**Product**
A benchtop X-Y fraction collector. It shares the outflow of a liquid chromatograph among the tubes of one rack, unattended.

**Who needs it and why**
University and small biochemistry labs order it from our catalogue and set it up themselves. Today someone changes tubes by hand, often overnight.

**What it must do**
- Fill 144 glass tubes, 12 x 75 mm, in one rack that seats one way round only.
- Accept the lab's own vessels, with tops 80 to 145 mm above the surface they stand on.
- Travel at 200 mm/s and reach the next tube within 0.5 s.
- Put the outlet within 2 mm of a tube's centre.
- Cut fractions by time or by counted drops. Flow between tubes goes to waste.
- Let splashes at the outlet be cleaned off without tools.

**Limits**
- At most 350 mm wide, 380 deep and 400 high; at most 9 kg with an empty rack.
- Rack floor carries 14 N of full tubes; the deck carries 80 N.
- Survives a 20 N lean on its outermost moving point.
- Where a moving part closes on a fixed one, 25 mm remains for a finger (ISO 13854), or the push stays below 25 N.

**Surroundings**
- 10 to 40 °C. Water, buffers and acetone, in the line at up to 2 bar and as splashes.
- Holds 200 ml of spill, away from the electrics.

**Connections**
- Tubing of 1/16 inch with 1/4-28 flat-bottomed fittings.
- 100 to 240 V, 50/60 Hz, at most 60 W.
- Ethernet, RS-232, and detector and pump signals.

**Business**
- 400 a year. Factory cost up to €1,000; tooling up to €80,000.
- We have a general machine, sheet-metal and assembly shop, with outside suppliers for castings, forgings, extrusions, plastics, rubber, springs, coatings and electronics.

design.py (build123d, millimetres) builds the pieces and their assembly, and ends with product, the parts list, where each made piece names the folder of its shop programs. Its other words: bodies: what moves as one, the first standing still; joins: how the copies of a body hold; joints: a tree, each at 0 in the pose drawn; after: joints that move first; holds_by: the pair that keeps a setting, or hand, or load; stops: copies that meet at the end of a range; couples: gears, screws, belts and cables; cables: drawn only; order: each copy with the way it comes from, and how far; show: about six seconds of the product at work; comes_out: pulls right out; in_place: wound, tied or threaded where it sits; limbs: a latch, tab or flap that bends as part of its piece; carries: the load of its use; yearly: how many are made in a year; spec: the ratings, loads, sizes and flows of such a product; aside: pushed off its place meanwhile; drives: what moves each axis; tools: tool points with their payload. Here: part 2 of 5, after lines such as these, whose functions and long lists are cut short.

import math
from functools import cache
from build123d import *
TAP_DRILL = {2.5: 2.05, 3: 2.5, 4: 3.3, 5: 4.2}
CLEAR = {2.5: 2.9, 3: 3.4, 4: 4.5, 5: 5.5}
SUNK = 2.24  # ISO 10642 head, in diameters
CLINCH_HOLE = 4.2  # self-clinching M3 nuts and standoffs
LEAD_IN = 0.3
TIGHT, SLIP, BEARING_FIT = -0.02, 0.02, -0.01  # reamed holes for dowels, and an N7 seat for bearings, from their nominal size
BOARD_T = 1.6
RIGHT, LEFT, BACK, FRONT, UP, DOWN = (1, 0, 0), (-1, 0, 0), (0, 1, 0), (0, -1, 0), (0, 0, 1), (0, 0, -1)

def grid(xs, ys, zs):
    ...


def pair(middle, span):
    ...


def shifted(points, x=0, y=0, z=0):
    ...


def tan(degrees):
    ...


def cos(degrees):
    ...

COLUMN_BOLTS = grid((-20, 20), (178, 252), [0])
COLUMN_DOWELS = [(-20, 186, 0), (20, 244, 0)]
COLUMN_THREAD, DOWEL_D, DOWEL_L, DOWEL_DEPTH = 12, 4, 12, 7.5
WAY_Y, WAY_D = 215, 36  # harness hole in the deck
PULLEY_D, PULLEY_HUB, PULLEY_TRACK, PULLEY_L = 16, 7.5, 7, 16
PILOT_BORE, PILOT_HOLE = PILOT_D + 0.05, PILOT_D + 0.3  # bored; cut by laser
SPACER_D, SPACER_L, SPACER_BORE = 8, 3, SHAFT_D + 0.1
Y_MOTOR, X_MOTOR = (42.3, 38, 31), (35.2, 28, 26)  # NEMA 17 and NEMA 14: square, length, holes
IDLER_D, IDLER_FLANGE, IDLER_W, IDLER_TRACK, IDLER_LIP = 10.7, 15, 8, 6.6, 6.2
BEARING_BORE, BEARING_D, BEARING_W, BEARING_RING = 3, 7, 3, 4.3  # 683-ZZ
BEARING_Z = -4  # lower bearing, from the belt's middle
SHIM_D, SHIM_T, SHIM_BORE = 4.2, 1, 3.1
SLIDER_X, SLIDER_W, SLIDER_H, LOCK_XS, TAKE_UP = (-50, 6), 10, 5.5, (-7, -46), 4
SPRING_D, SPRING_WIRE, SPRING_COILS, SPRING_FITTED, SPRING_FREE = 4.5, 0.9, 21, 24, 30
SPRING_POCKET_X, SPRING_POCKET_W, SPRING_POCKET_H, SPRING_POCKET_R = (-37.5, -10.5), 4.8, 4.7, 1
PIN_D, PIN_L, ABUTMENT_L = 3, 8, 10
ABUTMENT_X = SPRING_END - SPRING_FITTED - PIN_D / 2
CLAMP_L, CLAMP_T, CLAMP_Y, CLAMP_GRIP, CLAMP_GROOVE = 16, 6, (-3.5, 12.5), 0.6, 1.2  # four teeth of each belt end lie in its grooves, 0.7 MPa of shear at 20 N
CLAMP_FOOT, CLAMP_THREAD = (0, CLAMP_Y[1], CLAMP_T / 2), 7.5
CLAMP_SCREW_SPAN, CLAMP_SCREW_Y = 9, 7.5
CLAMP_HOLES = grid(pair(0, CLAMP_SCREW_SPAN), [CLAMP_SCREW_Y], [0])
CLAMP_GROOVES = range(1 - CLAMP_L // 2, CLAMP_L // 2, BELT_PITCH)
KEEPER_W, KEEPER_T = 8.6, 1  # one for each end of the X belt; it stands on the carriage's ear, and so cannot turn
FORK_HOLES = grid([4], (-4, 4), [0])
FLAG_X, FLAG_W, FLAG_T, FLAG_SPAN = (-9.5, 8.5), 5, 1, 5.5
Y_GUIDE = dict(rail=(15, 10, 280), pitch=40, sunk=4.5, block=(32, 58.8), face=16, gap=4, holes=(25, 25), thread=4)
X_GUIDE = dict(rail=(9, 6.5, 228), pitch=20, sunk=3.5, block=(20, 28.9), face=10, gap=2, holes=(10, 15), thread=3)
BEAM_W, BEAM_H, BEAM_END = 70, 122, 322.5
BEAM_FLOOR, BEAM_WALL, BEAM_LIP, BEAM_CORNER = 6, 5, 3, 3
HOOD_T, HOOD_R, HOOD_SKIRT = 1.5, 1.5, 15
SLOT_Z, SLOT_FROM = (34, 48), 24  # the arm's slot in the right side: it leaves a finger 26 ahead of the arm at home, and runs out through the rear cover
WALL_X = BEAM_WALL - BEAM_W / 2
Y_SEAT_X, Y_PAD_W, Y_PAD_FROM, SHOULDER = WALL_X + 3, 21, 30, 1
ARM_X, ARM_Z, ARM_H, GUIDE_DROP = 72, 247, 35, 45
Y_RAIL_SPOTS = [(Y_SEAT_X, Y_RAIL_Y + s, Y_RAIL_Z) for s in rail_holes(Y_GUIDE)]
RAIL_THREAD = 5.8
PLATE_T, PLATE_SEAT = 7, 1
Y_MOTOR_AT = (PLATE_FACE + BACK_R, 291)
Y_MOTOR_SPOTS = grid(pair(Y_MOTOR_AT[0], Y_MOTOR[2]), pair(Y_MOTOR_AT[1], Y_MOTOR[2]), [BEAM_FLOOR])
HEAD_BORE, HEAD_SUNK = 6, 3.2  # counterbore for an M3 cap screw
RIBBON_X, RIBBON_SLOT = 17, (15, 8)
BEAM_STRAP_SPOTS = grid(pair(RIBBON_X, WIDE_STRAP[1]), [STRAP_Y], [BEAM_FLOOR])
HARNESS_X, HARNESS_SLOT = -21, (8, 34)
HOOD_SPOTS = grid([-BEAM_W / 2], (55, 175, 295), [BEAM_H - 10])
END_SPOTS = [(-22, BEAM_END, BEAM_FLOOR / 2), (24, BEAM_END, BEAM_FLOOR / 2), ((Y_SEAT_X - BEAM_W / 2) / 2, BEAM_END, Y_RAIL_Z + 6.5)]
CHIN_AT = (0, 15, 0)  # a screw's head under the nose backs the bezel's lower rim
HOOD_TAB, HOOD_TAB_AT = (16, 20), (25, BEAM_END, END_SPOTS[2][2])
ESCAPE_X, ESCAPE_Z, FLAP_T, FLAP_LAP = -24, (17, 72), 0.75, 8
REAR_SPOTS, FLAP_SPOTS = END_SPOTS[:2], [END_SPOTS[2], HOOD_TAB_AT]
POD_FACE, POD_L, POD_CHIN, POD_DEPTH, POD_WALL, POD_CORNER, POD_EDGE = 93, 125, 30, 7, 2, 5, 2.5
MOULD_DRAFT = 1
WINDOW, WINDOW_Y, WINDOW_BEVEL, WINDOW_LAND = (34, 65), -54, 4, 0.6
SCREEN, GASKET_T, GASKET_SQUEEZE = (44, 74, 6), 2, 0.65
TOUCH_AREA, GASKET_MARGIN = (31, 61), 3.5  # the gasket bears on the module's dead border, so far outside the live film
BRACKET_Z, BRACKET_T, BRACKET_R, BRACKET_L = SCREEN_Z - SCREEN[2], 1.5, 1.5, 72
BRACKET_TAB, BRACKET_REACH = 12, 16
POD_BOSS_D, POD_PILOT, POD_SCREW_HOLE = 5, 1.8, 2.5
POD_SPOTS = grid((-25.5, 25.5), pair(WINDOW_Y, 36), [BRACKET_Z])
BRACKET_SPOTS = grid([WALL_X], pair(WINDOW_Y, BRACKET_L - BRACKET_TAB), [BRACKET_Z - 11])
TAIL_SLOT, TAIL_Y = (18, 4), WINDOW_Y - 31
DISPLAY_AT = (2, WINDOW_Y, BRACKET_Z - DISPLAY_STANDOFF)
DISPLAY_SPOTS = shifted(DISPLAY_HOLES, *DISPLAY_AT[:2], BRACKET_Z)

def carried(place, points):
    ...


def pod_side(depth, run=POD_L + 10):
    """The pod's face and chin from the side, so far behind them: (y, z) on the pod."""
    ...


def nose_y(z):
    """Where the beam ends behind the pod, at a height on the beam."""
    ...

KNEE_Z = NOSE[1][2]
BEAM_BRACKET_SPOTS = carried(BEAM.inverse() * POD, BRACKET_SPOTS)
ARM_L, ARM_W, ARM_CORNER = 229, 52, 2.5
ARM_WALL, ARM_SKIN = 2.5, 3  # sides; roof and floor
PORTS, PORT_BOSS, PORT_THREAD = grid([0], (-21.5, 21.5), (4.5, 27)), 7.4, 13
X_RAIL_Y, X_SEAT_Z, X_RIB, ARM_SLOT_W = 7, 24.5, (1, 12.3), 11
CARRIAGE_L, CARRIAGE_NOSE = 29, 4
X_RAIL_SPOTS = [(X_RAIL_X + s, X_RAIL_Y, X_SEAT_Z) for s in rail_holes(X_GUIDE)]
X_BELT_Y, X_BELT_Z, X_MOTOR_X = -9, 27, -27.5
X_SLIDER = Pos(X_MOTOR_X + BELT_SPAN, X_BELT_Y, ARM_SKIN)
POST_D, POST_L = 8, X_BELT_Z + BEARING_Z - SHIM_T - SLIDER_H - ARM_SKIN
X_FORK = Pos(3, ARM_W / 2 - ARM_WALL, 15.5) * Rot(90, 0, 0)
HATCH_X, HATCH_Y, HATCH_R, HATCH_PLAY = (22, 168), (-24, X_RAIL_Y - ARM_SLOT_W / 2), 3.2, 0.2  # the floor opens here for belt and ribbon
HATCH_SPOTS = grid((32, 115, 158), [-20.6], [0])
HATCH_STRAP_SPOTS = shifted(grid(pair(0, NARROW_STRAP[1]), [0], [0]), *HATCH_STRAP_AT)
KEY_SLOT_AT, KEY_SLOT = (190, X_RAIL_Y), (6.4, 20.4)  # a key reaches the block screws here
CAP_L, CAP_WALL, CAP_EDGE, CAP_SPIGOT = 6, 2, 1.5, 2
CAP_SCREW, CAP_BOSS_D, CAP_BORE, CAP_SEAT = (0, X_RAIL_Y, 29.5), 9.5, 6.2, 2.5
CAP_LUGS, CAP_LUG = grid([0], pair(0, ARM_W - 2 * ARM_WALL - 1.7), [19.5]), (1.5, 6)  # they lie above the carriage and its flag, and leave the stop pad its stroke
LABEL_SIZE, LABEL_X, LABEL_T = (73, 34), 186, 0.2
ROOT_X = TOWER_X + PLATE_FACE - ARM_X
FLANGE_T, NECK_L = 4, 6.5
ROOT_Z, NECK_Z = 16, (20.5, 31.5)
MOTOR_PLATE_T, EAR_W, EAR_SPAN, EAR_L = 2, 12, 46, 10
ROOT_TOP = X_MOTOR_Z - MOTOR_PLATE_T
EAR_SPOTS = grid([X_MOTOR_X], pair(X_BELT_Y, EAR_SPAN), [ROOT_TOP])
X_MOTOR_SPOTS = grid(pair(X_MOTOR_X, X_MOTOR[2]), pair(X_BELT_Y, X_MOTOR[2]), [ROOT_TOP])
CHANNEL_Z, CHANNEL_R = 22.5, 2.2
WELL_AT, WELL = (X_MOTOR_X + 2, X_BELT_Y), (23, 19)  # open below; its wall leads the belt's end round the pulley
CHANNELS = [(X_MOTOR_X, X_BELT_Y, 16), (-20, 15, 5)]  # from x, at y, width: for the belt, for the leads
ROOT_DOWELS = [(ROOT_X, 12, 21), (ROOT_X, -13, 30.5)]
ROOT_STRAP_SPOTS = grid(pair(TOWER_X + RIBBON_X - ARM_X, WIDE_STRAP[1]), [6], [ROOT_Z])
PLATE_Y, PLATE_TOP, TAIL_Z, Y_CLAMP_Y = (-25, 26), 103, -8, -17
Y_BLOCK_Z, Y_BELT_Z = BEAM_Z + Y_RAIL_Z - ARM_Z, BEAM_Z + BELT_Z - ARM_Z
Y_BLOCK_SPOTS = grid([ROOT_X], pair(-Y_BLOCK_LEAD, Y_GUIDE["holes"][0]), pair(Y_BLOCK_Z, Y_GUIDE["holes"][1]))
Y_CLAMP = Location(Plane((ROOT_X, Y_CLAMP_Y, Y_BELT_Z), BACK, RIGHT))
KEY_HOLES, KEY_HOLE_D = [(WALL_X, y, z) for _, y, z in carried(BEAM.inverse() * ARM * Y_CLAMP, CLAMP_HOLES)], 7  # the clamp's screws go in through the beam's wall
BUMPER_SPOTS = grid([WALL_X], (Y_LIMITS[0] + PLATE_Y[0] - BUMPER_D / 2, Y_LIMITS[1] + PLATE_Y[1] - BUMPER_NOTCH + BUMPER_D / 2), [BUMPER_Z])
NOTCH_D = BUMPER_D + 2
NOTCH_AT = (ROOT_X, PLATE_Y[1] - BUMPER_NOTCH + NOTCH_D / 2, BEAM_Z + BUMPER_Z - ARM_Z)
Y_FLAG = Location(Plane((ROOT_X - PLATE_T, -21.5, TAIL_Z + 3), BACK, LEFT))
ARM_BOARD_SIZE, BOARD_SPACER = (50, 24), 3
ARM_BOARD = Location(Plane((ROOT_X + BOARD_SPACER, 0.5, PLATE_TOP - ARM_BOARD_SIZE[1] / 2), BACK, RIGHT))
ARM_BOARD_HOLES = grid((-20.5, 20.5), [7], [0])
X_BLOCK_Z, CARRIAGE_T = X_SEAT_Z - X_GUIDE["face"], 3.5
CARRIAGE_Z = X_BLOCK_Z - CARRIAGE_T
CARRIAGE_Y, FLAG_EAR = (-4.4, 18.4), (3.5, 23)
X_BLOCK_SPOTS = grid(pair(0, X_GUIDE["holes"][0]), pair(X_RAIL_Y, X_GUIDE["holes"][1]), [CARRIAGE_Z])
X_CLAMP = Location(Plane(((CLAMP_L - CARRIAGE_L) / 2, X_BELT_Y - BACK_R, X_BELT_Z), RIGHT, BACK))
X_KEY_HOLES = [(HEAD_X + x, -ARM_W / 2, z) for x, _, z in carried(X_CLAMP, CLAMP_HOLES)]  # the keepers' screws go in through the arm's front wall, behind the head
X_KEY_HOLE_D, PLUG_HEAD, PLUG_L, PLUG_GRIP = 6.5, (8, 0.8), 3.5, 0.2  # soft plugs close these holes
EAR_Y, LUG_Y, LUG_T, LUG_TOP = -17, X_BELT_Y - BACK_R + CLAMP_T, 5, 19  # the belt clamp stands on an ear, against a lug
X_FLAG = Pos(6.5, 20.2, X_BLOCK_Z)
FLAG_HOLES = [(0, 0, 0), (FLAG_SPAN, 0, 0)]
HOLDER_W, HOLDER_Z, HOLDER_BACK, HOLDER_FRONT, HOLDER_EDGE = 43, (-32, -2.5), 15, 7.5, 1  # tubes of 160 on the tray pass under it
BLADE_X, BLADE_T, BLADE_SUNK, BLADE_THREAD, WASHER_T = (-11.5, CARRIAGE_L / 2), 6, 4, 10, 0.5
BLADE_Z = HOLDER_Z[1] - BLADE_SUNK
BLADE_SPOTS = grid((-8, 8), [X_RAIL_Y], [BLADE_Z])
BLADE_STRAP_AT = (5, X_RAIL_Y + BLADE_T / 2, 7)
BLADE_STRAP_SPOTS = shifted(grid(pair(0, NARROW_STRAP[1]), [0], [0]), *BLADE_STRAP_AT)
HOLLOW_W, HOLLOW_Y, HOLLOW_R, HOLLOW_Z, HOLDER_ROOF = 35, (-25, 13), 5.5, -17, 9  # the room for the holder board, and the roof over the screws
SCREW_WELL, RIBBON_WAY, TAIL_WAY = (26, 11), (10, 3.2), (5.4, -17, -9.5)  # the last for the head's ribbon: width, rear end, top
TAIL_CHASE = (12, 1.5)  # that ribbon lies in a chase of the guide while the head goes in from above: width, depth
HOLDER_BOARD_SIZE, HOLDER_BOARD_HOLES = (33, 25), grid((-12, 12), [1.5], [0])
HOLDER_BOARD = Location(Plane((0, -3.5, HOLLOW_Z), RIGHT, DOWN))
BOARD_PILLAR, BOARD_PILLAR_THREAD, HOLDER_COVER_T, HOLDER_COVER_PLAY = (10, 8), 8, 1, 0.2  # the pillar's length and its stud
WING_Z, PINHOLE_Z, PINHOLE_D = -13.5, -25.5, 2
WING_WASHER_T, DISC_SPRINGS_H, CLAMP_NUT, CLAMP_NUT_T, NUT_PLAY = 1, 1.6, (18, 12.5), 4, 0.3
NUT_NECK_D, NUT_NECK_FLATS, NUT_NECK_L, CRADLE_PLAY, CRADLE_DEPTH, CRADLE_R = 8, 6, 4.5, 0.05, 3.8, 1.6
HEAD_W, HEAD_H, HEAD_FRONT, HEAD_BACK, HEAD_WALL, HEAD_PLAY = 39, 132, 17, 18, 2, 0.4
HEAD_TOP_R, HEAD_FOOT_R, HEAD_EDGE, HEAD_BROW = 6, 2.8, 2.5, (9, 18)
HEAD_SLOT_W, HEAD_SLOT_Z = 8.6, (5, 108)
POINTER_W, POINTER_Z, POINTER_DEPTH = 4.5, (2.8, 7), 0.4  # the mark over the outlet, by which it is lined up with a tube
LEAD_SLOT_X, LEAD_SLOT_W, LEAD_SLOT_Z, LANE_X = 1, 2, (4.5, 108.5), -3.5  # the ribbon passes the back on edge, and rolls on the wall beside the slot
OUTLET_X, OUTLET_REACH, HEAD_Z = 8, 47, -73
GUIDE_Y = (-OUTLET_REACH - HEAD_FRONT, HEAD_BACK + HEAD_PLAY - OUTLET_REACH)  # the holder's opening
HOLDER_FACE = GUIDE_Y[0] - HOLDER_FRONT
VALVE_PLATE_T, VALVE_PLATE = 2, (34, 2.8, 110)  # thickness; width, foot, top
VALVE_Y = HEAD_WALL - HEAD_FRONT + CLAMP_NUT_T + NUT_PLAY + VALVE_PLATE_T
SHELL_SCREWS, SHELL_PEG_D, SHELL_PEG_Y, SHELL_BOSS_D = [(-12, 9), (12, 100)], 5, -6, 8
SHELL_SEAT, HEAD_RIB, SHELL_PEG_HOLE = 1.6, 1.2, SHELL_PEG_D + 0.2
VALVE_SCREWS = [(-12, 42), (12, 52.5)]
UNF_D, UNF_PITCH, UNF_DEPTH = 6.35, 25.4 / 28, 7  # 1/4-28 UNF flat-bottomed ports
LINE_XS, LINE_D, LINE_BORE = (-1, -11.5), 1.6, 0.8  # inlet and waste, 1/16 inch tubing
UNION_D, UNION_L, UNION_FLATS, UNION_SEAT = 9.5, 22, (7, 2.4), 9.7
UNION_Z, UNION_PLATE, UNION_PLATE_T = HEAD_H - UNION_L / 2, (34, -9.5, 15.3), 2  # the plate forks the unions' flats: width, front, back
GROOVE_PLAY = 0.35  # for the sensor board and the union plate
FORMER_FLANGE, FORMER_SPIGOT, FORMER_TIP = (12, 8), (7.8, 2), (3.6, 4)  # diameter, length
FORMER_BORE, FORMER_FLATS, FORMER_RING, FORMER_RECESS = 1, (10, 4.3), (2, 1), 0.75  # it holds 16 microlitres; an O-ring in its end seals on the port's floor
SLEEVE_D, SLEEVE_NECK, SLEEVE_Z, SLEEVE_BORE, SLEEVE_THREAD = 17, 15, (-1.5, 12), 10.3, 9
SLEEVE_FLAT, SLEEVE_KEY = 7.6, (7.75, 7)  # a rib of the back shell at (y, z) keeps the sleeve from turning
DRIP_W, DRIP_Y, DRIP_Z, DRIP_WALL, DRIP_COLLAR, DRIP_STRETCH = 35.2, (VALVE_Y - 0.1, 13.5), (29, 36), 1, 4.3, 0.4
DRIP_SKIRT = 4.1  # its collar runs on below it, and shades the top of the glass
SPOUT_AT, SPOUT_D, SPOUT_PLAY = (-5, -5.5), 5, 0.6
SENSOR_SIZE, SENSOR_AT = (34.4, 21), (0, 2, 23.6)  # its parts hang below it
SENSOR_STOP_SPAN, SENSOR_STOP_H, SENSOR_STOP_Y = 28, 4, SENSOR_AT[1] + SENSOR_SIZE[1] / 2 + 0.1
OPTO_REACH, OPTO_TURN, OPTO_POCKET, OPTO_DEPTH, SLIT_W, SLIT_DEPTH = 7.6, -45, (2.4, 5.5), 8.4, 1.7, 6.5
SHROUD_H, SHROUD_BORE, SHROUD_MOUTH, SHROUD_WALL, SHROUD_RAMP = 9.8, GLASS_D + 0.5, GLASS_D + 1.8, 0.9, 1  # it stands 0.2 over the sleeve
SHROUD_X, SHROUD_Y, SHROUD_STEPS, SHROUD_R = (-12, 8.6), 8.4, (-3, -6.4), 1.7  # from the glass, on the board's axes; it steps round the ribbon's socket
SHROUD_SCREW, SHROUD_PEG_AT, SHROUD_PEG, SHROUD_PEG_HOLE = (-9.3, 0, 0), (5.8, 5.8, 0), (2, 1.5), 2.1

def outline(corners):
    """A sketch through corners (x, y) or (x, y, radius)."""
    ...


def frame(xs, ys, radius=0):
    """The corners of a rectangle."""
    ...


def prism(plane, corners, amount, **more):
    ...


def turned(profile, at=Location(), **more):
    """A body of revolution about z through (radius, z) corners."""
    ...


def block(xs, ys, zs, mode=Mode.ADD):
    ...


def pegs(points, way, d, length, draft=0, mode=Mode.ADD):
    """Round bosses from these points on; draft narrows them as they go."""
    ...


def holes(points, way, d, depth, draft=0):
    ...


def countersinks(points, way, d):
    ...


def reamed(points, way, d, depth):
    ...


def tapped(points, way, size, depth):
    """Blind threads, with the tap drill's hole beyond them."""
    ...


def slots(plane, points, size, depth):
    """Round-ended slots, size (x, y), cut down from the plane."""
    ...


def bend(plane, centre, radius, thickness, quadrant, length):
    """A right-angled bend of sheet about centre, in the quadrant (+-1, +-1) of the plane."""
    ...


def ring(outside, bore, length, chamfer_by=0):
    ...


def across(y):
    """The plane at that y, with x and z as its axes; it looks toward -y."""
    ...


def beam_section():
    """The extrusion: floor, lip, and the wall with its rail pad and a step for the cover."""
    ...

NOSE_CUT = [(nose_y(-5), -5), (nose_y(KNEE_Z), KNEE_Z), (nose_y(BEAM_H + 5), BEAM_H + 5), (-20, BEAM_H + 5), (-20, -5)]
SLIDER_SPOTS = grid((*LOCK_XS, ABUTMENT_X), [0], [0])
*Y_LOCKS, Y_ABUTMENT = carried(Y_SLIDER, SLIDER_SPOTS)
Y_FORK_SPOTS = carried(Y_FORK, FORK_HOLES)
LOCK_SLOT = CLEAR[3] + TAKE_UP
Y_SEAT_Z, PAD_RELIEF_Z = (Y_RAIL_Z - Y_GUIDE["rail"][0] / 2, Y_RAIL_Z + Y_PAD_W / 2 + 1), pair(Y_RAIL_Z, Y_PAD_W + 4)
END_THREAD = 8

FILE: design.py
def make_beam():
    with BuildPart() as part:
        prism(across(BEAM_END), beam_section(), BEAM_END)
        prism(Plane.YZ.offset(-BEAM_W), NOSE_CUT, 2 * BEAM_W, mode=Mode.SUBTRACT)
        block((Y_SEAT_X, 0), (0, BEAM_END), Y_SEAT_Z, Mode.SUBTRACT)
        block((WALL_X, 0), (0, Y_PAD_FROM), PAD_RELIEF_Z, Mode.SUBTRACT)
        tapped(Y_RAIL_SPOTS, LEFT, 3, RAIL_THREAD)
        holes(BEAM_BRACKET_SPOTS + BUMPER_SPOTS, LEFT, 3, BEAM_WALL)
        holes(KEY_HOLES, LEFT, KEY_HOLE_D, BEAM_WALL)
        holes(HOOD_SPOTS, RIGHT, 3, BEAM_WALL)
        tapped(END_SPOTS, FRONT, 3, END_THREAD)
        holes(COLUMN_BOLTS, UP, CLEAR[5], BEAM_FLOOR)
        countersinks(shifted(COLUMN_BOLTS, z=BEAM_FLOOR), DOWN, 5 * SUNK)
        reamed(COLUMN_DOWELS, UP, DOWEL_D + SLIP, BEAM_FLOOR)
        reamed([(*Y_MOTOR_AT, 0)], UP, PILOT_BORE, BEAM_FLOOR)  # NEMA 17 pilot
        holes(Y_MOTOR_SPOTS + Y_FORK_SPOTS, DOWN, CLEAR[3], BEAM_FLOOR)
        countersinks(Y_MOTOR_SPOTS, DOWN, 3 * SUNK)
        holes(BEAM_STRAP_SPOTS, DOWN, 3, BEAM_FLOOR)
        holes([CHIN_AT], UP, 4, BEAM_FLOOR)
        reamed(shifted([Y_ABUTMENT], z=-BEAM_FLOOR), UP, PIN_D + TIGHT, BEAM_FLOOR)
        floor = Plane.XY.offset(BEAM_FLOOR)
        slots(floor, Y_LOCKS, (CLEAR[3], LOCK_SLOT), BEAM_FLOOR)
        slots(floor, [(RIBBON_X, WAY_Y)], RIBBON_SLOT, BEAM_FLOOR)
        slots(floor, [(HARNESS_X, WAY_Y)], HARNESS_SLOT, BEAM_FLOOR)
    return part.part


HOOD_FLAT = BEAM_W / 2 - HOOD_T - HOOD_R  # half the flat of the top
HOOD_BEND_Z = BEAM_H - HOOD_T - HOOD_R
HOOD_FRONT = nose_y(BEAM_H)
HOOD_TAB_Z = pair(HOOD_TAB_AT[2], HOOD_TAB[1])
HOOD_TAB_Y = BEAM_END - HOOD_T - HOOD_R


def hood_side():
    """The cover's right side, (y, z) from the top bend down, with the arm's slot and reliefs for the rear tab."""
    foot, (low, high) = SLOT_Z[0] + 0.2, HOOD_TAB_Z
    return [(HOOD_FRONT, HOOD_BEND_Z), (nose_y(HOOD_BEND_Z), HOOD_BEND_Z), (nose_y(KNEE_Z), KNEE_Z), (nose_y(foot), foot), (SLOT_FROM, foot, 2), (SLOT_FROM, SLOT_Z[1], 2),
            (BEAM_END, SLOT_Z[1]), (BEAM_END, low - HOOD_T), (HOOD_TAB_Y - 1, low - HOOD_T), (HOOD_TAB_Y - 1, low), (HOOD_TAB_Y, low), (HOOD_TAB_Y, high), (HOOD_TAB_Y - 1, high),
            (HOOD_TAB_Y - 1, high + HOOD_T), (BEAM_END, high + HOOD_T), (BEAM_END, HOOD_BEND_Z)]


def hood_skirt():
    foot = BEAM_H - HOOD_SKIRT
    return [(BEAM_END, HOOD_BEND_Z), (BEAM_END, foot), (nose_y(foot), foot), (nose_y(HOOD_BEND_Z), HOOD_BEND_Z)]


def make_beam_cover():
    with BuildPart() as part:
        block(pair(0, 2 * HOOD_FLAT), (HOOD_FRONT, BEAM_END), (BEAM_H - HOOD_T, BEAM_H))
        for side in (1, -1):
            bend(across(BEAM_END), (side * HOOD_FLAT, HOOD_BEND_Z), HOOD_R, HOOD_T, (side, 1), BEAM_END - HOOD_FRONT)
        prism(Plane.YZ.offset(BEAM_W / 2 - HOOD_T), hood_side(), HOOD_T)
        prism(Plane.YZ.offset(-BEAM_W / 2), hood_skirt(), HOOD_T)
        bend(Plane.XY.offset(HOOD_TAB_Z[0]), (HOOD_FLAT, HOOD_TAB_Y), HOOD_R, HOOD_T, (1, 1), HOOD_TAB[1])
        block((BEAM_W / 2 - HOOD_TAB[0], HOOD_FLAT), (BEAM_END - HOOD_T, BEAM_END), HOOD_TAB_Z)
        holes([HOOD_TAB_AT], FRONT, CLINCH_HOLE, HOOD_T)
        holes(HOOD_SPOTS, RIGHT, CLEAR[3], HOOD_T)
    return part.part


def rear_outline():
    corners, (low, high) = frame(pair(0, BEAM_W), (0, BEAM_H), BEAM_CORNER), ESCAPE_Z
    notch = [(x, z, BEAM_CORNER) for x, z in ((BEAM_W / 2, low), (ESCAPE_X, low), (ESCAPE_X, high), (BEAM_W / 2, high))]
    return corners[:2] + notch + corners[2:]


def make_rear_cover():
    with BuildPart() as part:
        prism(across(BEAM_END + HOOD_T), rear_outline(), HOOD_T)
        holes(REAR_SPOTS + FLAP_SPOTS, BACK, CLEAR[3], HOOD_T)
    return part.part


FLAP_Z = (ESCAPE_Z[0] - FLAP_LAP, HOOD_TAB_AT[2] + FLAP_LAP)
FLAP, FLAP_HOLES = frame(pair(0, BEAM_W), FLAP_Z, BEAM_CORNER), [(x, z, 0) for x, _, z in FLAP_SPOTS]


def make_rear_flap():
    with BuildPart() as part:
        prism(Plane.XY, FLAP, FLAP_T)
        holes(FLAP_HOLES, UP, CLEAR[3], FLAP_T)
    return part.part


# ================================================================ display pod
def pod_slab(front, back):
    """All that lies between two depths behind the pod's face and chin."""
    with BuildPart() as part:
        prism(Plane.YZ.offset(-BEAM_W), pod_side(front) + pod_side(back)[::-1], 2 * BEAM_W)
    return part.part


@cache
def pod_body(wall=0):
    """The bezel's outside, or with a wall the room inside it; both run on well behind its rim."""
    deep = 40
    grow = (deep - POD_DEPTH) * tan(MOULD_DRAFT / 2) - wall
    with BuildPart() as part:
        prism(Plane.XY.offset(-deep), frame(pair(0, BEAM_W + 2 * grow), (-POD_L - grow, grow), POD_CORNER - wall), deep - wall, taper=MOULD_DRAFT / 2)
        add(pod_slab(wall, 80), mode=Mode.INTERSECT)
        fillet(part.edges().filter_by(Axis.X).sort_by_distance((0, -POD_FACE, 0))[0], 6 - wall)
        front = [f for f in part.faces() if f.normal_at().Z > 0.5]
        fillet([e for f in front for e in f.edges() if sum(any(e.is_same(o) for o in g.edges()) for g in front) == 1], POD_EDGE - wall)
    return part.part


def make_bezel():
    with BuildPart() as part:
        add(pod_body())
        add(pod_slab(-5, POD_DEPTH), mode=Mode.INTERSECT)
        add(pod_body(POD_WALL), mode=Mode.SUBTRACT)
        levels = ((-POD_WALL, 0), (WINDOW_LAND - POD_WALL, 0.1), (0, 2 * WINDOW_BEVEL))
        loft([Plane.XY.offset(z) * outline(frame(pair(0, WINDOW[0] + grow), pair(WINDOW_Y, WINDOW[1] + grow), 0.8)) for z, grow in levels], ruled=True, mode=Mode.SUBTRACT)
        pegs([(x, y, -POD_WALL) for x, y, _ in POD_SPOTS], DOWN, POD_BOSS_D, -POD_WALL - BRACKET_Z, MOULD_DRAFT / 2)
        holes(POD_SPOTS, UP, POD_PILOT, -BRACKET_Z - 1.5)
        for x, y, size in ((SCREEN[0] / 2 + 0.8, 0, (HEAD_RIB, 14)), (-SCREEN[0] / 2 - 0.8, 0, (HEAD_RIB, 14)), (0, SCREEN[1] / 2 + 0.8, (20, HEAD_RIB)), (0, -SCREEN[1] / 2 - 0.8, (20, HEAD_RIB))):  # they locate the screen
            prism(Plane.XY.offset(-POD_WALL), frame(pair(x, size[0]), pair(WINDOW_Y + y, size[1])), POD_DEPTH - POD_WALL - 1, dir=DOWN, taper=MOULD_DRAFT)
    return part.part


GASKET = (frame(pair(0, SCREEN[0]), pair(0, SCREEN[1]), 1), frame(*(pair(0, side + 2 * GASKET_MARGIN) for side in TOUCH_AREA), 1))


def make_gasket():
    with BuildPart() as part:
        prism(Plane.XY, GASKET[0], GASKET_T)
        prism(Plane.XY, GASKET[1], GASKET_T, mode=Mode.SUBTRACT)
    return part.part


BRACKET_BEND_X = WALL_X + BRACKET_T + BRACKET_R
BRACKET_TABS = [pair(y, BRACKET_TAB) for _, y, _ in BRACKET_SPOTS]


def bracket_plate():
    """The plate behind the screen, with a relief beside each tab."""
    (bottom, low), (high, top), root, edge = *BRACKET_TABS, BRACKET_BEND_X, WALL_X + 0.5
    return [(root, bottom), (BEAM_W / 2 - 2.5, bottom, 2), (BEAM_W / 2 - 2.5, top, 2), (root, top), (root, high), (root + 1, high), (root + 1, high - BRACKET_T), (edge, high - BRACKET_T, 1),
            (edge, low + BRACKET_T, 1), (root + 1, low + BRACKET_T), (root + 1, low), (root, low)]


def make_display_bracket():
    under = BRACKET_Z - BRACKET_T
    with BuildPart() as part:
        prism(Plane.XY.offset(under), bracket_plate(), BRACKET_T)
        for ys in BRACKET_TABS:
            bend(across(ys[1]), (BRACKET_BEND_X, under - BRACKET_R), BRACKET_R, BRACKET_T, (-1, 1), BRACKET_TAB)
            block((WALL_X, WALL_X + BRACKET_T), ys, (BRACKET_Z - BRACKET_REACH, under - BRACKET_R))
        holes(BRACKET_SPOTS, RIGHT, CLEAR[3], BRACKET_T)
        holes(POD_SPOTS, DOWN, POD_SCREW_HOLE, BRACKET_T)
        holes(DISPLAY_SPOTS, DOWN, CLINCH_HOLE, BRACKET_T)
        slots(Plane.XY.offset(BRACKET_Z), [(DISPLAY_AT[0], TAIL_Y)], TAIL_SLOT, BRACKET_T)
    return part.part


# ================================================================ Y carriage and the arm's root
Y_CLAMP_SPOTS = carried(Y_CLAMP, CLAMP_HOLES)
Y_FLAG_SPOTS = carried(Y_FLAG, FLAG_HOLES)
ARM_BOARD_SPOTS = shifted(carried(ARM_BOARD, ARM_BOARD_HOLES), x=-BOARD_SPACER)
TIE_SPOTS, FLANGE_SPOTS = shifted(PORTS[1::2], x=ROOT_X), shifted(PORTS[::2], x=-FLANGE_T)
Y_PLATE = [(PLATE_Y[0], TAIL_Z, 1), (Y_CLAMP_Y + CLAMP_L / 2, TAIL_Z, 1), (Y_CLAMP_Y + CLAMP_L / 2, ROOT_Z, 5.5), (PLATE_Y[1], ROOT_Z, 2), (PLATE_Y[1], PLATE_TOP, 2), (PLATE_Y[0], PLATE_TOP, 2)]
Y_BLOCK_SEAT = pair(Y_BLOCK_Z, Y_GUIDE["block"][0] + 0.2)


def make_y_carriage():
    back = ROOT_X - PLATE_T
    with BuildPart() as part:
        prism(Plane.YZ.offset(back), Y_PLATE, PLATE_T)
        block((back, back + PLATE_SEAT), PLATE_Y, Y_BLOCK_SEAT, Mode.SUBTRACT)
        holes([NOTCH_AT], LEFT, NOTCH_D, PLATE_T)
        holes(Y_BLOCK_SPOTS + Y_CLAMP_SPOTS, LEFT, CLEAR[3], PLATE_T)
        holes(Y_BLOCK_SPOTS, LEFT, HEAD_BORE, HEAD_SUNK)
        holes(TIE_SPOTS, LEFT, CLEAR[4], PLATE_T)
        reamed(ROOT_DOWELS, LEFT, PIN_D + SLIP, PLATE_T)
        holes(ARM_BOARD_SPOTS, LEFT, 3, PLATE_T)
        holes(Y_FLAG_SPOTS, RIGHT, 2.5, PLATE_T)
    return part.part


ARM_SECTION = frame(pair(0, ARM_W), (0, ARM_H), ARM_CORNER)
NECK_X = (-FLANGE_T - NECK_L, -FLANGE_T)
EARS = [frame(pair(x, EAR_W), pair(y, EAR_L), 2) for x, y, _ in EAR_SPOTS]
ROOT_PLAN = [(ROOT_X, -ARM_W / 2), (EARS[0][0][0], -ARM_W / 2, 5.2), EARS[0][0], EARS[0][1], (EARS[0][1][0], -ARM_W / 2, 5.2), (0, -ARM_W / 2), (0, ARM_W / 2), (ROOT_X, ARM_W / 2)]
CHANNEL_PLANS = [frame((x, -FLANGE_T), pair(y, width), CHANNEL_R) for x, y, width in CHANNELS]
CHANNEL_MOUTHS = [frame(pair(y, width), (CHANNEL_Z, NECK_Z[1]), CHANNEL_R) for _, y, width in CHANNELS]
MOUTH_DEPTH = FLANGE_T + 3
EAR_THREAD, STRAP_THREAD, ROOT_DOWEL_DEPTH, FLANGE_HEAD = 8, 6, 5.5, 8  # the last for a DIN 965 head


def make_arm_root():
    with BuildPart() as part:
        prism(Plane.XY.offset(ROOT_Z), ROOT_PLAN, ARM_H - ROOT_Z)
        block((NECK_X[0], 0), pair(0, ARM_W), (0, ARM_H), Mode.SUBTRACT)
        block(NECK_X, pair(0, ARM_W), NECK_Z)
        prism(Plane.YZ, ARM_SECTION, -FLANGE_T)
        for ear in EARS:
            prism(Plane.XY.offset(ARM_H), ear, ROOT_TOP - ARM_H)
        slots(Plane.XY.offset(ARM_H), [WELL_AT], WELL, ARM_H - ROOT_Z)
        for plan, mouth in zip(CHANNEL_PLANS, CHANNEL_MOUTHS):
            prism(Plane.XY.offset(CHANNEL_Z), plan, ARM_H - CHANNEL_Z, mode=Mode.SUBTRACT)
            prism(Plane.YZ, mouth, -MOUTH_DEPTH, mode=Mode.SUBTRACT)
        holes(TIE_SPOTS, RIGHT, CLEAR[4], -ROOT_X)
        holes(FLANGE_SPOTS, RIGHT, CLEAR[4], FLANGE_T)
        reamed(ROOT_DOWELS, RIGHT, PIN_D + TIGHT, ROOT_DOWEL_DEPTH)
        tapped(EAR_SPOTS, DOWN, 4, EAR_THREAD)
        tapped(ROOT_STRAP_SPOTS, UP, 3, STRAP_THREAD)
        countersinks(FLANGE_SPOTS, RIGHT, FLANGE_HEAD)
    return part.part


def motor_plate_outline():
    (left, right), (front, rear), (near, far) = pair(X_MOTOR_X, X_MOTOR[0]), pair(X_BELT_Y, X_MOTOR[0]), pair(X_MOTOR_X, EAR_W)
    first, last = pair(X_BELT_Y, EAR_SPAN + EAR_L)
    return [(left, front, 2), (near, front, 1), (near, first, 2), (far, first, 2), (far, front, 1), (right, front, 2), (right, rear, 2), (far, rear, 1), (far, last, 2), (near, last, 2), (near, rear, 1), (left, rear, 2)]


def make_motor_plate():
    with BuildPart() as part:
        prism(Plane.XY.offset(ROOT_TOP), motor_plate_outline(), MOTOR_PLATE_T)
        holes([(X_MOTOR_X, X_BELT_Y, ROOT_TOP)], UP, PILOT_HOLE, MOTOR_PLATE_T)  # NEMA 14 pilot
        holes(X_MOTOR_SPOTS, UP, CLEAR[3], MOTOR_PLATE_T)
        holes(EAR_SPOTS, UP, CLEAR[4], MOTOR_PLATE_T)
    return part.part


# ================================================================ arm
def arm_hollow():
    """Inside the extrusion, (y, z): a boss round each screw port, and the rail's rib under the roof."""
    side, roof, boss = ARM_W / 2 - ARM_WALL, ARM_H - ARM_SKIN, PORTS[2][1] - PORT_BOSS / 2
    low, high, rib = PORTS[0][2] + PORT_BOSS / 2, PORTS[1][2] - PORT_BOSS / 2, X_SEAT_Z - SHOULDER
    wall = [(boss, ARM_SKIN, 0.5), (boss, low, 2.5), (side, low, 0.5), (side, high, 0.5), (boss, high, 2.5), (boss, roof, 0.8)]
    return wall + [(X_RIB[1], roof, 0.8), (X_RIB[1], rib, 0.5), (X_RIB[0], rib, 0.5), (X_RIB[0], roof, 0.8)] + [(-y, z, r) for y, z, r in wall[::-1]]


*X_LOCKS, X_ABUTMENT = carried(X_SLIDER, SLIDER_SPOTS)
X_FORK_SPOTS = carried(X_FORK, FORK_HOLES)
X_SEAT_Y, CAP_THREAD = (X_RAIL_Y - X_GUIDE["rail"][0] / 2, X_RAIL_Y + ARM_SLOT_W / 2), 7
HATCH = frame(HATCH_X, (HATCH_Y[0], X_RAIL_Y + HATCH_R), HATCH_R)
HATCH_THREAD = PORTS[0][2] + PORT_BOSS / 2 - ARM_SKIN  # through the front boss, whose port is drilled at the root only


def make_arm():
    with BuildPart() as part:
        prism(Plane.YZ, ARM_SECTION, ARM_L)
        prism(Plane.YZ, arm_hollow(), ARM_L, mode=Mode.SUBTRACT)
        holes(PORTS[1:], RIGHT, TAP_DRILL[4], ARM_L)
        tapped(PORTS, RIGHT, 4, PORT_THREAD)
        prism(Plane.XY, HATCH, ARM_SKIN, mode=Mode.SUBTRACT)
        holes(shifted(HATCH_SPOTS, z=ARM_SKIN), UP, 3, HATCH_THREAD)
        block((0, ARM_L), pair(X_RAIL_Y, ARM_SLOT_W), (0, ARM_SKIN), Mode.SUBTRACT)
        block((0, ARM_L), X_SEAT_Y, (ARM_SKIN, X_SEAT_Z), Mode.SUBTRACT)
        tapped(X_RAIL_SPOTS, UP, 3, RAIL_THREAD)
        tapped(shifted([CAP_SCREW], x=ARM_L), LEFT, 3, CAP_THREAD)
        holes(X_FORK_SPOTS, BACK, CLEAR[3], ARM_WALL)
        reamed(X_KEY_HOLES, BACK, X_KEY_HOLE_D, ARM_WALL)
        holes([X_ABUTMENT], DOWN, 3, ARM_SKIN)
        slots(Plane.XY.offset(ARM_SKIN), [KEY_SLOT_AT], KEY_SLOT, ARM_SKIN)
        slots(Plane.XY.offset(ARM_SKIN), X_LOCKS, (LOCK_SLOT, CLEAR[3]), ARM_SKIN)
    return part.part


ARM_COVER = frame((HATCH_X[0] + HATCH_PLAY, HATCH_X[1] - HATCH_PLAY), (HATCH_Y[0] + HATCH_PLAY, HATCH_Y[1]), HATCH_R)


def make_arm_cover():
    with BuildPart() as part:
        prism(Plane.XY, ARM_COVER, ARM_SKIN)
        holes(HATCH_SPOTS, UP, CLEAR[3], ARM_SKIN)
        holes(HATCH_STRAP_SPOTS, DOWN, 3, ARM_SKIN)
    return part.part


@cache
def cap_body(wall=0):
    with BuildPart() as part:
        prism(Plane.YZ, frame(pair(0, ARM_W - 2 * wall), (wall, ARM_H - wall), max(ARM_CORNER - wall, 1)), CAP_L - wall, taper=2)
        fillet(part.edges().group_by(Axis.X)[-1], 0.4 if wall else CAP_EDGE)
    return part.part


def make_end_cap():
    with BuildPart() as part:
        add(cap_body())
        add(cap_body(CAP_WALL), mode=Mode.SUBTRACT)
        pegs([CAP_SCREW], RIGHT, CAP_BOSS_D - 0.3, CAP_L - 1, -2)
        holes(shifted([CAP_SCREW], x=CAP_L), LEFT, CAP_BORE + 0.2, CAP_L - CAP_SEAT, MOULD_DRAFT)
        holes([CAP_SCREW], RIGHT, CLEAR[3], CAP_L)
        for _, y, z in CAP_LUGS:  # they reach into the arm and keep the cap square
            prism(Plane.YZ.offset(-CAP_SPIGOT), frame(pair(y, CAP_LUG[0] - 0.1), pair(z, CAP_LUG[1])), CAP_SPIGOT + CAP_L - 1, taper=-MOULD_DRAFT / 2)
            block((0, CAP_L - 1), sorted((y, math.copysign(ARM_W / 2 - 1, y))), pair(z, CAP_LUG[1]))
    return part.part


LABEL = frame(pair(0, LABEL_SIZE[0]), pair(0, LABEL_SIZE[1]), 1.5)


def make_label():
    with BuildPart() as part:
        prism(Plane.XY, LABEL, LABEL_T)
    return part.part

# ================================================================ belt drive pieces
def make_idler():
    half, track = IDLER_W / 2, IDLER_TRACK / 2
    with BuildPart() as part:
        turned([(0, -half), (IDLER_FLANGE / 2, -half), (IDLER_FLANGE / 2, -track), (IDLER_D / 2, -track), (IDLER_D / 2, track), (IDLER_FLANGE / 2, track), (IDLER_FLANGE / 2, half), (0, half)])
        holes([(0, 0, -half)], UP, IDLER_LIP, IDLER_W)
        reamed([(0, 0, -half)], UP, BEARING_D + BEARING_FIT, half + BEARING_Z + 2 * BEARING_W)
    return part.part


SLIDER = frame(SLIDER_X, pair(0, SLIDER_W), 1)
SLIDER_POCKET = frame(SPRING_POCKET_X, pair(0, SPRING_POCKET_W), SPRING_POCKET_R)
SLIDER_THREADS = grid((0, *LOCK_XS), [0], [0])


def make_idler_bracket():
    with BuildPart() as part:
        prism(Plane.XY, SLIDER, SLIDER_H)
        prism(Plane.XY, SLIDER_POCKET, SPRING_POCKET_H, mode=Mode.SUBTRACT)
        slots(Plane.XY.offset(SLIDER_H), [(ABUTMENT_X, 0)], (LOCK_SLOT, CLEAR[3]), SLIDER_H)  # the pin enters here, behind the caged spring
        holes(SLIDER_THREADS, UP, 3, SLIDER_H)
    return part.part


def make_idler_post():
    return ring(POST_D, SHIM_BORE, POST_L, LEAD_IN)


def make_idler_washer():
    return ring(SHIM_D, SHIM_BORE, SHIM_T)


def make_pulley_spacer():
    return ring(SPACER_D, SPACER_BORE, SPACER_L, LEAD_IN)


def make_tension_spring():
    return ring(SPRING_D, SPRING_D - 2 * SPRING_WIRE, SPRING_FITTED)


CLAMP = frame(pair(0, CLAMP_L), CLAMP_Y, 0.5)
GROOVE_SPOTS, GROOVE_SIZE, GROOVE_DEPTH = grid(CLAMP_GROOVES, [-0.5], [0]), (CLAMP_GROOVE, PULLEY_TRACK + 1.4), 1.5  # for 2GT teeth


def make_belt_clamp():
    with BuildPart() as part:
        prism(Plane.XY, CLAMP, CLAMP_T)
        block(pair(0, CLAMP_L), pair(0, PULLEY_TRACK), (0, CLAMP_GRIP), Mode.SUBTRACT)
        slots(Plane.XY.offset(GROOVE_DEPTH), GROOVE_SPOTS, GROOVE_SIZE, GROOVE_DEPTH)
        holes(CLAMP_HOLES, UP, 3, CLAMP_T)
        tapped([CLAMP_FOOT], FRONT, 3, CLAMP_THREAD)
    return part.part


KEEPER, KEEPER_HOLE = frame(pair(0, KEEPER_W), CLAMP_Y, 0.5), (0, CLAMP_SCREW_Y, 0)


def make_belt_keeper():
    with BuildPart() as part:
        prism(Plane.XY, KEEPER, -KEEPER_T)
        holes([KEEPER_HOLE], DOWN, CLEAR[3], KEEPER_T)
    return part.part


FLAG = frame(FLAG_X, pair(0, FLAG_W), 0.5)


def make_flag():
    with BuildPart() as part:
        prism(Plane.XY, FLAG, FLAG_T)
        holes(FLAG_HOLES, UP, CLEAR[2.5], FLAG_T)
    return part.part


# ================================================================ X carriage and holder
LUG_X = (-CARRIAGE_L / 2, CLAMP_L - CARRIAGE_L / 2)
LUG = frame(LUG_X, (LUG_Y, LUG_Y + LUG_T))
BLADE = frame(BLADE_X, pair(X_RAIL_Y, BLADE_T))
X_PLATE = [(LUG_X[0], EAR_Y, 1), (LUG_X[1], EAR_Y, 1), (LUG_X[1], CARRIAGE_Y[0], 3.2), (CARRIAGE_L / 2 + CARRIAGE_NOSE, CARRIAGE_Y[0], 1), (CARRIAGE_L / 2 + CARRIAGE_NOSE, CARRIAGE_Y[1], 1),
           (CARRIAGE_L / 2 - 0.5, FLAG_EAR[1], 1), (FLAG_EAR[0], FLAG_EAR[1], 1), (FLAG_EAR[0], CARRIAGE_Y[1], 3.2), (LUG_X[0], CARRIAGE_Y[1])]
X_CLAMP_SPOTS = shifted(carried(X_CLAMP, [CLAMP_FOOT]), z=-CARRIAGE_T)
X_FLAG_SPOTS = carried(X_FLAG, FLAG_HOLES)


def make_x_carriage():
    with BuildPart() as part:
        prism(Plane.XY.offset(CARRIAGE_Z), X_PLATE, CARRIAGE_T)
        prism(Plane.XY.offset(X_BLOCK_Z), LUG, LUG_TOP - X_BLOCK_Z)
        prism(Plane.XY.offset(BLADE_Z), BLADE, CARRIAGE_Z - BLADE_Z)
        holes(X_BLOCK_SPOTS + X_CLAMP_SPOTS, UP, CLEAR[3], CARRIAGE_T)
        countersinks(X_BLOCK_SPOTS + X_CLAMP_SPOTS, UP, 3 * SUNK)
        holes(X_FLAG_SPOTS, DOWN, 2.5, CARRIAGE_T)
        holes(BLADE_STRAP_SPOTS, FRONT, 3, BLADE_T)
        tapped(BLADE_SPOTS, UP, 3, BLADE_THREAD)
    return part.part


HOLDER = frame(pair(0, HOLDER_W), (HOLDER_FACE, HOLDER_BACK), HOLDER_EDGE)
HOLDER_GUIDE = frame(pair(0, HEAD_W + HEAD_PLAY), GUIDE_Y, 2.6)
HOLDER_HOLLOW = frame(pair(0, HOLLOW_W), HOLLOW_Y, HOLLOW_R)
HOLDER_WELL = frame(pair(0, SCREW_WELL[0]), (HOLLOW_Y[1] - SCREW_WELL[1], HOLLOW_Y[1]), 3.2)
HOLDER_SLIT = frame(pair(0, TAIL_WAY[0]), (GUIDE_Y[1] - TAIL_WAY[0], TAIL_WAY[1]), 2.6)
HOLDER_CHASE = frame(pair(0, TAIL_CHASE[0]), (-OUTLET_REACH, GUIDE_Y[1] + TAIL_CHASE[1]), 2.6)
CRADLE, CRADLE_Z = frame(pair(0, NUT_NECK_FLATS + 2 * CRADLE_PLAY), pair(GUIDE_Y[0], 2 * CRADLE_DEPTH), CRADLE_R), WING_Z - NUT_NECK_D / 2 - CRADLE_PLAY
RIBBON_WAY_AT = (BLADE_STRAP_AT[0], HOLLOW_Y[1] - RIBBON_WAY[1] / 2)
HOLDER_SEAT_Z, GUIDE_LEAD = HOLDER_Z[1] - HOLDER_ROOF, 0.4
BLADE_SEAT = pair(X_RAIL_Y, BLADE_T + 0.1)
WING_AT, PINHOLE_AT = (0, HOLDER_FACE, WING_Z), (0, HOLDER_FACE, PINHOLE_Z)
HOLDER_BOARD_SPOTS = carried(HOLDER_BOARD, HOLDER_BOARD_HOLES)


def make_holder():
    low, top = HOLDER_Z
    with BuildPart() as part:
        prism(Plane.XY.offset(low), HOLDER, top - low)
        prism(Plane.XY.offset(low), HOLDER_GUIDE, top - low, mode=Mode.SUBTRACT)
        prism(Plane.XY.offset(CRADLE_Z), CRADLE, top - CRADLE_Z, mode=Mode.SUBTRACT)
        chamfer([edge for end in (0, -1) for edge in part.faces().sort_by(Axis.Z)[end].inner_wires()[0].edges()], GUIDE_LEAD)
        prism(Plane.XY.offset(low), HOLDER_CHASE, top - low, mode=Mode.SUBTRACT)
        for corners, z in ((HOLDER_HOLLOW, HOLLOW_Z), (HOLDER_WELL, HOLDER_SEAT_Z), (HOLDER_SLIT, TAIL_WAY[2])):
            prism(Plane.XY.offset(low), corners, z - low, mode=Mode.SUBTRACT)
        block(pair(0, HOLDER_W), BLADE_SEAT, (BLADE_Z, top), Mode.SUBTRACT)
        slots(Plane.XY.offset(top), [RIBBON_WAY_AT], RIBBON_WAY, HOLDER_ROOF)
        holes(BLADE_SPOTS, DOWN, CLEAR[3], HOLDER_ROOF)
        tapped(HOLDER_BOARD_SPOTS, UP, 3, BOARD_PILLAR_THREAD)
        holes([WING_AT], BACK, CLEAR[4], HOLDER_FRONT)
        holes([PINHOLE_AT], BACK, PINHOLE_D, HOLDER_FRONT)
    return part.part


HOLDER_COVER = frame(pair(0, HOLLOW_W - 2 * HOLDER_COVER_PLAY), (HOLLOW_Y[0] + HOLDER_COVER_PLAY, HOLLOW_Y[1] - HOLDER_COVER_PLAY), HOLLOW_R)
HOLDER_COVER_Z = HOLLOW_Z - BOARD_T - BOARD_PILLAR[0] - HOLDER_COVER_T
HOLDER_COVER_SPOTS = [(x, y, HOLDER_COVER_Z) for x, y, _ in HOLDER_BOARD_SPOTS]


def make_holder_cover():
    with BuildPart() as part:
        prism(Plane.XY.offset(HOLDER_COVER_Z), HOLDER_COVER, HOLDER_COVER_T)
        holes(HOLDER_COVER_SPOTS, UP, CLEAR[3], HOLDER_COVER_T)
    return part.part


CLAMP_NUT_OUTLINE, CLAMP_NUT_H = frame(pair(0, CLAMP_NUT[0]), pair(0, CLAMP_NUT[1]), 1), CLAMP_NUT_T + NUT_NECK_L


def make_clamp_nut():
    with BuildPart() as part:
        prism(Plane.XY, CLAMP_NUT_OUTLINE, CLAMP_NUT_T)
        with BuildSketch(Plane.XY.offset(CLAMP_NUT_T)):
            Circle(NUT_NECK_D / 2)
            Rectangle(NUT_NECK_FLATS, CLAMP_NUT[1], mode=Mode.INTERSECT)
        extrude(amount=NUT_NECK_L)
        chamfer(part.edges().group_by(Axis.Z)[-1], LEAD_IN)
        reamed([(0, 0, CLAMP_NUT_H)], DOWN, 4, CLAMP_NUT_H)
    return part.part


# ================================================================ drop head
@cache
def head_body(side, wall=0):
    """Half of the head from its parting plane: side -1 is the front, 1 the back; with a wall, the room in it."""
    depth = (HEAD_BACK if side > 0 else HEAD_FRONT) - wall
    (left, right), top, foot = pair(0, HEAD_W - 2 * wall), HEAD_TOP_R - wall, max(HEAD_FOOT_R - wall, 1)
    with BuildPart() as part:
        prism(Plane.XZ, [(left, wall, foot), (right, wall, foot), (right, HEAD_H - wall, top), (left, HEAD_H - wall, top)], depth, dir=(0, side, 0), taper=MOULD_DRAFT * 0.6)
        if side < 0:
            brow = Vector(0, -HEAD_BROW[1], HEAD_BROW[0]).normalized()
            split(bisect_by=Plane(Vector(0, -HEAD_FRONT, HEAD_H - HEAD_BROW[1]) - brow * wall, z_dir=brow), keep=Keep.BOTTOM)
            fillet(part.edges().filter_by(Axis.X).group_by(Axis.Y)[0].sort_by(Axis.Z)[-1], 6 - wall)
        faces = [f for f in part.faces() if f.normal_at().Y * side > 0.5]
        fillet([e for f in faces for e in f.edges() if sum(any(e.is_same(o) for o in g.edges()) for g in faces) == 1], HEAD_EDGE - wall)
    return part.part


def shell_seats():
    """Half-round seats on the parting plane, for the sleeve and the two unions."""
    holes([(OUTLET_X, 0, -1)], UP, SLEEVE_NECK, HEAD_WALL + 2)
    holes(grid(LINE_XS, [0], [HEAD_H - 8]), UP, UNION_SEAT, 9)


def shell_rib(xs, z, start, end):
    """A level rib from a shell's wall at y = start to its edge at y = end."""
    lean = abs(end - start) * tan(MOULD_DRAFT / 2)
    loft([across(y) * outline(frame((xs[0] - grow, xs[1] + grow), pair(z, HEAD_RIB + 2 * grow))) for y, grow in ((start, lean), (end, 0))])


SIDE_X = HEAD_W / 2 - 1.2  # within the side walls


def shell_grooves(z, thickness, width, start, end):
    """Two ribs on each side wall, between which a plate slides."""
    for side in (1, -1):
        for level in pair(z, thickness + HEAD_RIB + GROOVE_PLAY):
            shell_rib(sorted((side * SIDE_X, side * (width / 2 - 1))), level, start, end)


DRAIN_AT, DRAIN = (SPOUT_AT[0], 0), (SPOUT_D + SPOUT_PLAY, SPOUT_D + SPOUT_PLAY - 2 * SPOUT_AT[1])  # a notch from the parting plane, for the pan's spout


def make_head_front():
    inside = HEAD_WALL - HEAD_FRONT
    with BuildPart() as grooves:
        shell_grooves(UNION_Z, UNION_PLATE_T, UNION_PLATE[0], inside, -4)
        add(head_body(-1, 1), mode=Mode.INTERSECT)
    with BuildPart() as part:
        add(head_body(-1))
        add(head_body(-1, HEAD_WALL), mode=Mode.SUBTRACT)
        add(grooves.part)
        for x in pair(0, CLAMP_NUT[0] + 2 * NUT_PLAY + HEAD_RIB):  # they guide the clamp nut, and the valve plate lies on them
            prism(across(inside), frame(pair(x, HEAD_RIB), (HEAD_WALL - 0.5, VALVE_PLATE[2] + 1)), CLAMP_NUT_T + NUT_PLAY, dir=BACK, taper=MOULD_DRAFT)
        slots(Plane.XY.offset(HEAD_WALL + 1), [DRAIN_AT], DRAIN, HEAD_WALL + 2)
        slots(across(-HEAD_FRONT), [(0, sum(HEAD_SLOT_Z) / 2)], (HEAD_SLOT_W, HEAD_SLOT_Z[1] - HEAD_SLOT_Z[0]), HEAD_WALL)
        prism(across(-HEAD_FRONT), [(OUTLET_X, POINTER_Z[0]), *[(x, POINTER_Z[1]) for x in pair(OUTLET_X, -POINTER_W)]], POINTER_DEPTH, dir=BACK, mode=Mode.SUBTRACT)
        pegs([(x, inside, z) for x, z in SHELL_SCREWS], BACK, SHELL_PEG_D, SHELL_PEG_Y - inside, MOULD_DRAFT * 0.6)
        holes([(x, SHELL_PEG_Y, z) for x, z in SHELL_SCREWS], FRONT, POD_PILOT, SHELL_PEG_Y - inside, MOULD_DRAFT * 0.6)
        shell_seats()
    return part.part


def make_head_back():
    inside, seat = HEAD_BACK - HEAD_WALL, SHELL_PEG_Y + SHELL_SEAT
    with BuildPart() as part:
        add(head_body(1))
        add(head_body(1, HEAD_WALL), mode=Mode.SUBTRACT)
        shell_grooves(UNION_Z, UNION_PLATE_T, UNION_PLATE[0], inside + 0.5, 4)
        shell_grooves(SENSOR_AT[2] - BOARD_T / 2, BOARD_T, SENSOR_SIZE[0], inside + 0.5, 6)
        for x in pair(0, SENSOR_STOP_SPAN):
            prism(across(inside), frame(pair(x, HEAD_RIB), pair(SENSOR_AT[2] - BOARD_T / 2, SENSOR_STOP_H)), inside - SENSOR_STOP_Y, taper=MOULD_DRAFT)
        shell_rib(pair(OUTLET_X, 11), SLEEVE_KEY[1], inside + 0.5, SLEEVE_KEY[0])
        pegs([(x, VALVE_Y, z) for x, z in SHELL_SCREWS], BACK, SHELL_BOSS_D, inside + 0.5 - VALVE_Y, -MOULD_DRAFT * 0.6)
        holes([(x, VALVE_Y, z) for x, z in SHELL_SCREWS], BACK, SHELL_PEG_HOLE, SHELL_PEG_Y - VALVE_Y, MOULD_DRAFT * 0.6)
        holes([(x, HEAD_BACK, z) for x, z in SHELL_SCREWS], FRONT, SHELL_PEG_D + 0.4, HEAD_BACK - seat, MOULD_DRAFT * 0.6)
        holes([(x, seat, z) for x, z in SHELL_SCREWS], FRONT, POD_SCREW_HOLE, SHELL_SEAT)
        slots(across(inside), [(LEAD_SLOT_X, sum(LEAD_SLOT_Z) / 2)], (LEAD_SLOT_W, LEAD_SLOT_Z[1] - LEAD_SLOT_Z[0]), HEAD_WALL)
        shell_seats()
    return part.part


VALVE_PLATE_OUTLINE = frame(pair(0, VALVE_PLATE[0]), VALVE_PLATE[1:], 2)


def make_valve_plate():
    with BuildPart() as part:
        prism(across(VALVE_Y), VALVE_PLATE_OUTLINE, VALVE_PLATE_T)
        holes([(x, VALVE_Y, z) for x, z in SHELL_SCREWS], FRONT, SHELL_PEG_HOLE, VALVE_PLATE_T)
        holes([(x, VALVE_Y, z) for x, z in VALVE_SCREWS], FRONT, 2.5, VALVE_PLATE_T)
    return part.part


def union_plate_outline():
    (left, right), (_, front, back) = pair(0, UNION_PLATE[0]), UNION_PLATE
    (near, far), end = pair(0, UNION_FLATS[0] + 0.2), LINE_XS[0] + UNION_D / 2 + 0.5
    return [(left, front, 1), (right, front, 1), (right, back, 1), (left, back, 1), (left, far, 0.5), (end, far, 1), (end, near, 1), (left, near, 0.5)]


def make_union_plate():
    with BuildPart() as part:
        prism(Plane.XY, union_plate_outline(), UNION_PLATE_T)
    return part.part


def former_profile():
    """(radius, z) from the tip up; z = 0 is the valve's underside."""
    flange, spigot = -FORMER_FLANGE[1], -FORMER_FLANGE[1] - FORMER_SPIGOT[1]
    tip, relief = spigot - FORMER_TIP[1], UNF_D / 2 - 0.7
    return [(FORMER_TIP[0] / 2 - 0.4, tip), (FORMER_TIP[0] / 2, tip + 2), (FORMER_TIP[0] / 2, spigot), (FORMER_SPIGOT[0] / 2 - 0.5, spigot), (FORMER_SPIGOT[0] / 2, spigot + 0.5), (FORMER_SPIGOT[0] / 2, flange),
            (FORMER_FLANGE[0] / 2, flange), (FORMER_FLANGE[0] / 2, -0.3), (relief, -0.3), (relief, 1.7), (UNF_D / 2, 1.7), (UNF_D / 2, UNF_DEPTH - 0.6), (UNF_D / 2 - 0.6, UNF_DEPTH)]


FORMER_RECESS_D = FORMER_RING[0] + 2 * FORMER_RING[1]


def make_drop_former():
    profile = former_profile()
    with BuildPart() as part:
        turned([(FORMER_BORE / 2, profile[0][1]), *profile, (FORMER_BORE / 2, UNF_DEPTH)])
        holes([(0, 0, UNF_DEPTH)], DOWN, FORMER_RECESS_D, FORMER_RECESS)
        for side in (1, -1):
            block(sorted((side * FORMER_FLATS[0] / 2, side * FORMER_FLANGE[0])), pair(0, FORMER_FLANGE[0]), (-FORMER_FLATS[1], 0), Mode.SUBTRACT)
    return part.part


def drip_outline(inset=0):
    return frame(pair(0, DRIP_W - 2 * inset), (DRIP_Y[0] + inset, DRIP_Y[1] - inset), DRIP_WALL + 0.5 - inset)


DRIP_BORE = FORMER_FLANGE[0] - DRIP_STRETCH


def make_drip_pan():
    low, top = DRIP_Z
    with BuildPart() as part:
        prism(Plane.XY.offset(low), drip_outline(), top - low)
        prism(Plane.XY.offset(low + DRIP_WALL), drip_outline(DRIP_WALL), top - low, mode=Mode.SUBTRACT)
        pegs([(OUTLET_X, 0, low - DRIP_SKIRT)], UP, DRIP_BORE + 2 * DRIP_WALL, DRIP_SKIRT + DRIP_COLLAR)
        holes([(OUTLET_X, 0, low - DRIP_SKIRT)], UP, DRIP_BORE, DRIP_SKIRT + DRIP_COLLAR)
        pegs([(*SPOUT_AT, low)], DOWN, SPOUT_D, low, MOULD_DRAFT / 2)
        holes([(*SPOUT_AT, low + DRIP_WALL)], DOWN, SPOUT_D - 2 * DRIP_WALL, low + DRIP_WALL, MOULD_DRAFT / 2)
    return part.part


def shroud_outline():
    """Its corners are cut off behind the emitter and the receiver, square to the beam."""
    (left, right), (near, far) = SHROUD_X, SHROUD_STEPS
    end, side = ((reach + SHROUD_WALL) / cos(OPTO_TURN) for reach in (OPTO_REACH + OPTO_POCKET[0] / 2, OPTO_POCKET[1] / 2))
    flank = far / cos(OPTO_TURN)
    corners = [(right, SHROUD_Y), (SHROUD_Y - end, SHROUD_Y), (left, left + end), (left, near), (flank - near, near), (flank - far, far), (-side - far, far),
               ((end - side) / 2, -(end + side) / 2), (right, right - end)]
    return [(x, y, SHROUD_R) for x, y in corners]


OPTO_POCKETS = [frame(pair(x, OPTO_POCKET[0]), pair(0, OPTO_POCKET[1]), 1.1) for x in pair(0, 2 * OPTO_REACH)]  # for side-lookers of 4.5 x 1.6
SLIT = frame(pair(0, 2 * OPTO_REACH), pair(0, SLIT_W))


def make_shroud():
    beam = Plane.XY.rotated((0, 0, OPTO_TURN))
    ramp = [(SHROUD_Y, SHROUD_H - SHROUD_RAMP), (SHROUD_Y, SHROUD_H), (SHROUD_Y - SHROUD_RAMP, SHROUD_H)]  # it rides onto the sleeve as the head is closed
    with BuildPart() as part:
        prism(Plane.XY, shroud_outline(), SHROUD_H)
        prism(Plane.YZ, ramp, SHROUD_X[1], both=True, mode=Mode.SUBTRACT)
        pegs([SHROUD_PEG_AT], DOWN, *SHROUD_PEG)
        holes([(0, 0, 0)], UP, SHROUD_BORE, SHROUD_H)
        countersinks([(0, 0, SHROUD_H)], DOWN, SHROUD_MOUTH)
        for pocket in OPTO_POCKETS:
            prism(beam, pocket, OPTO_DEPTH, mode=Mode.SUBTRACT)
        prism(beam, SLIT, SLIT_DEPTH, mode=Mode.SUBTRACT)
        holes([SHROUD_SCREW], UP, POD_PILOT, SHROUD_H)
    return part.part
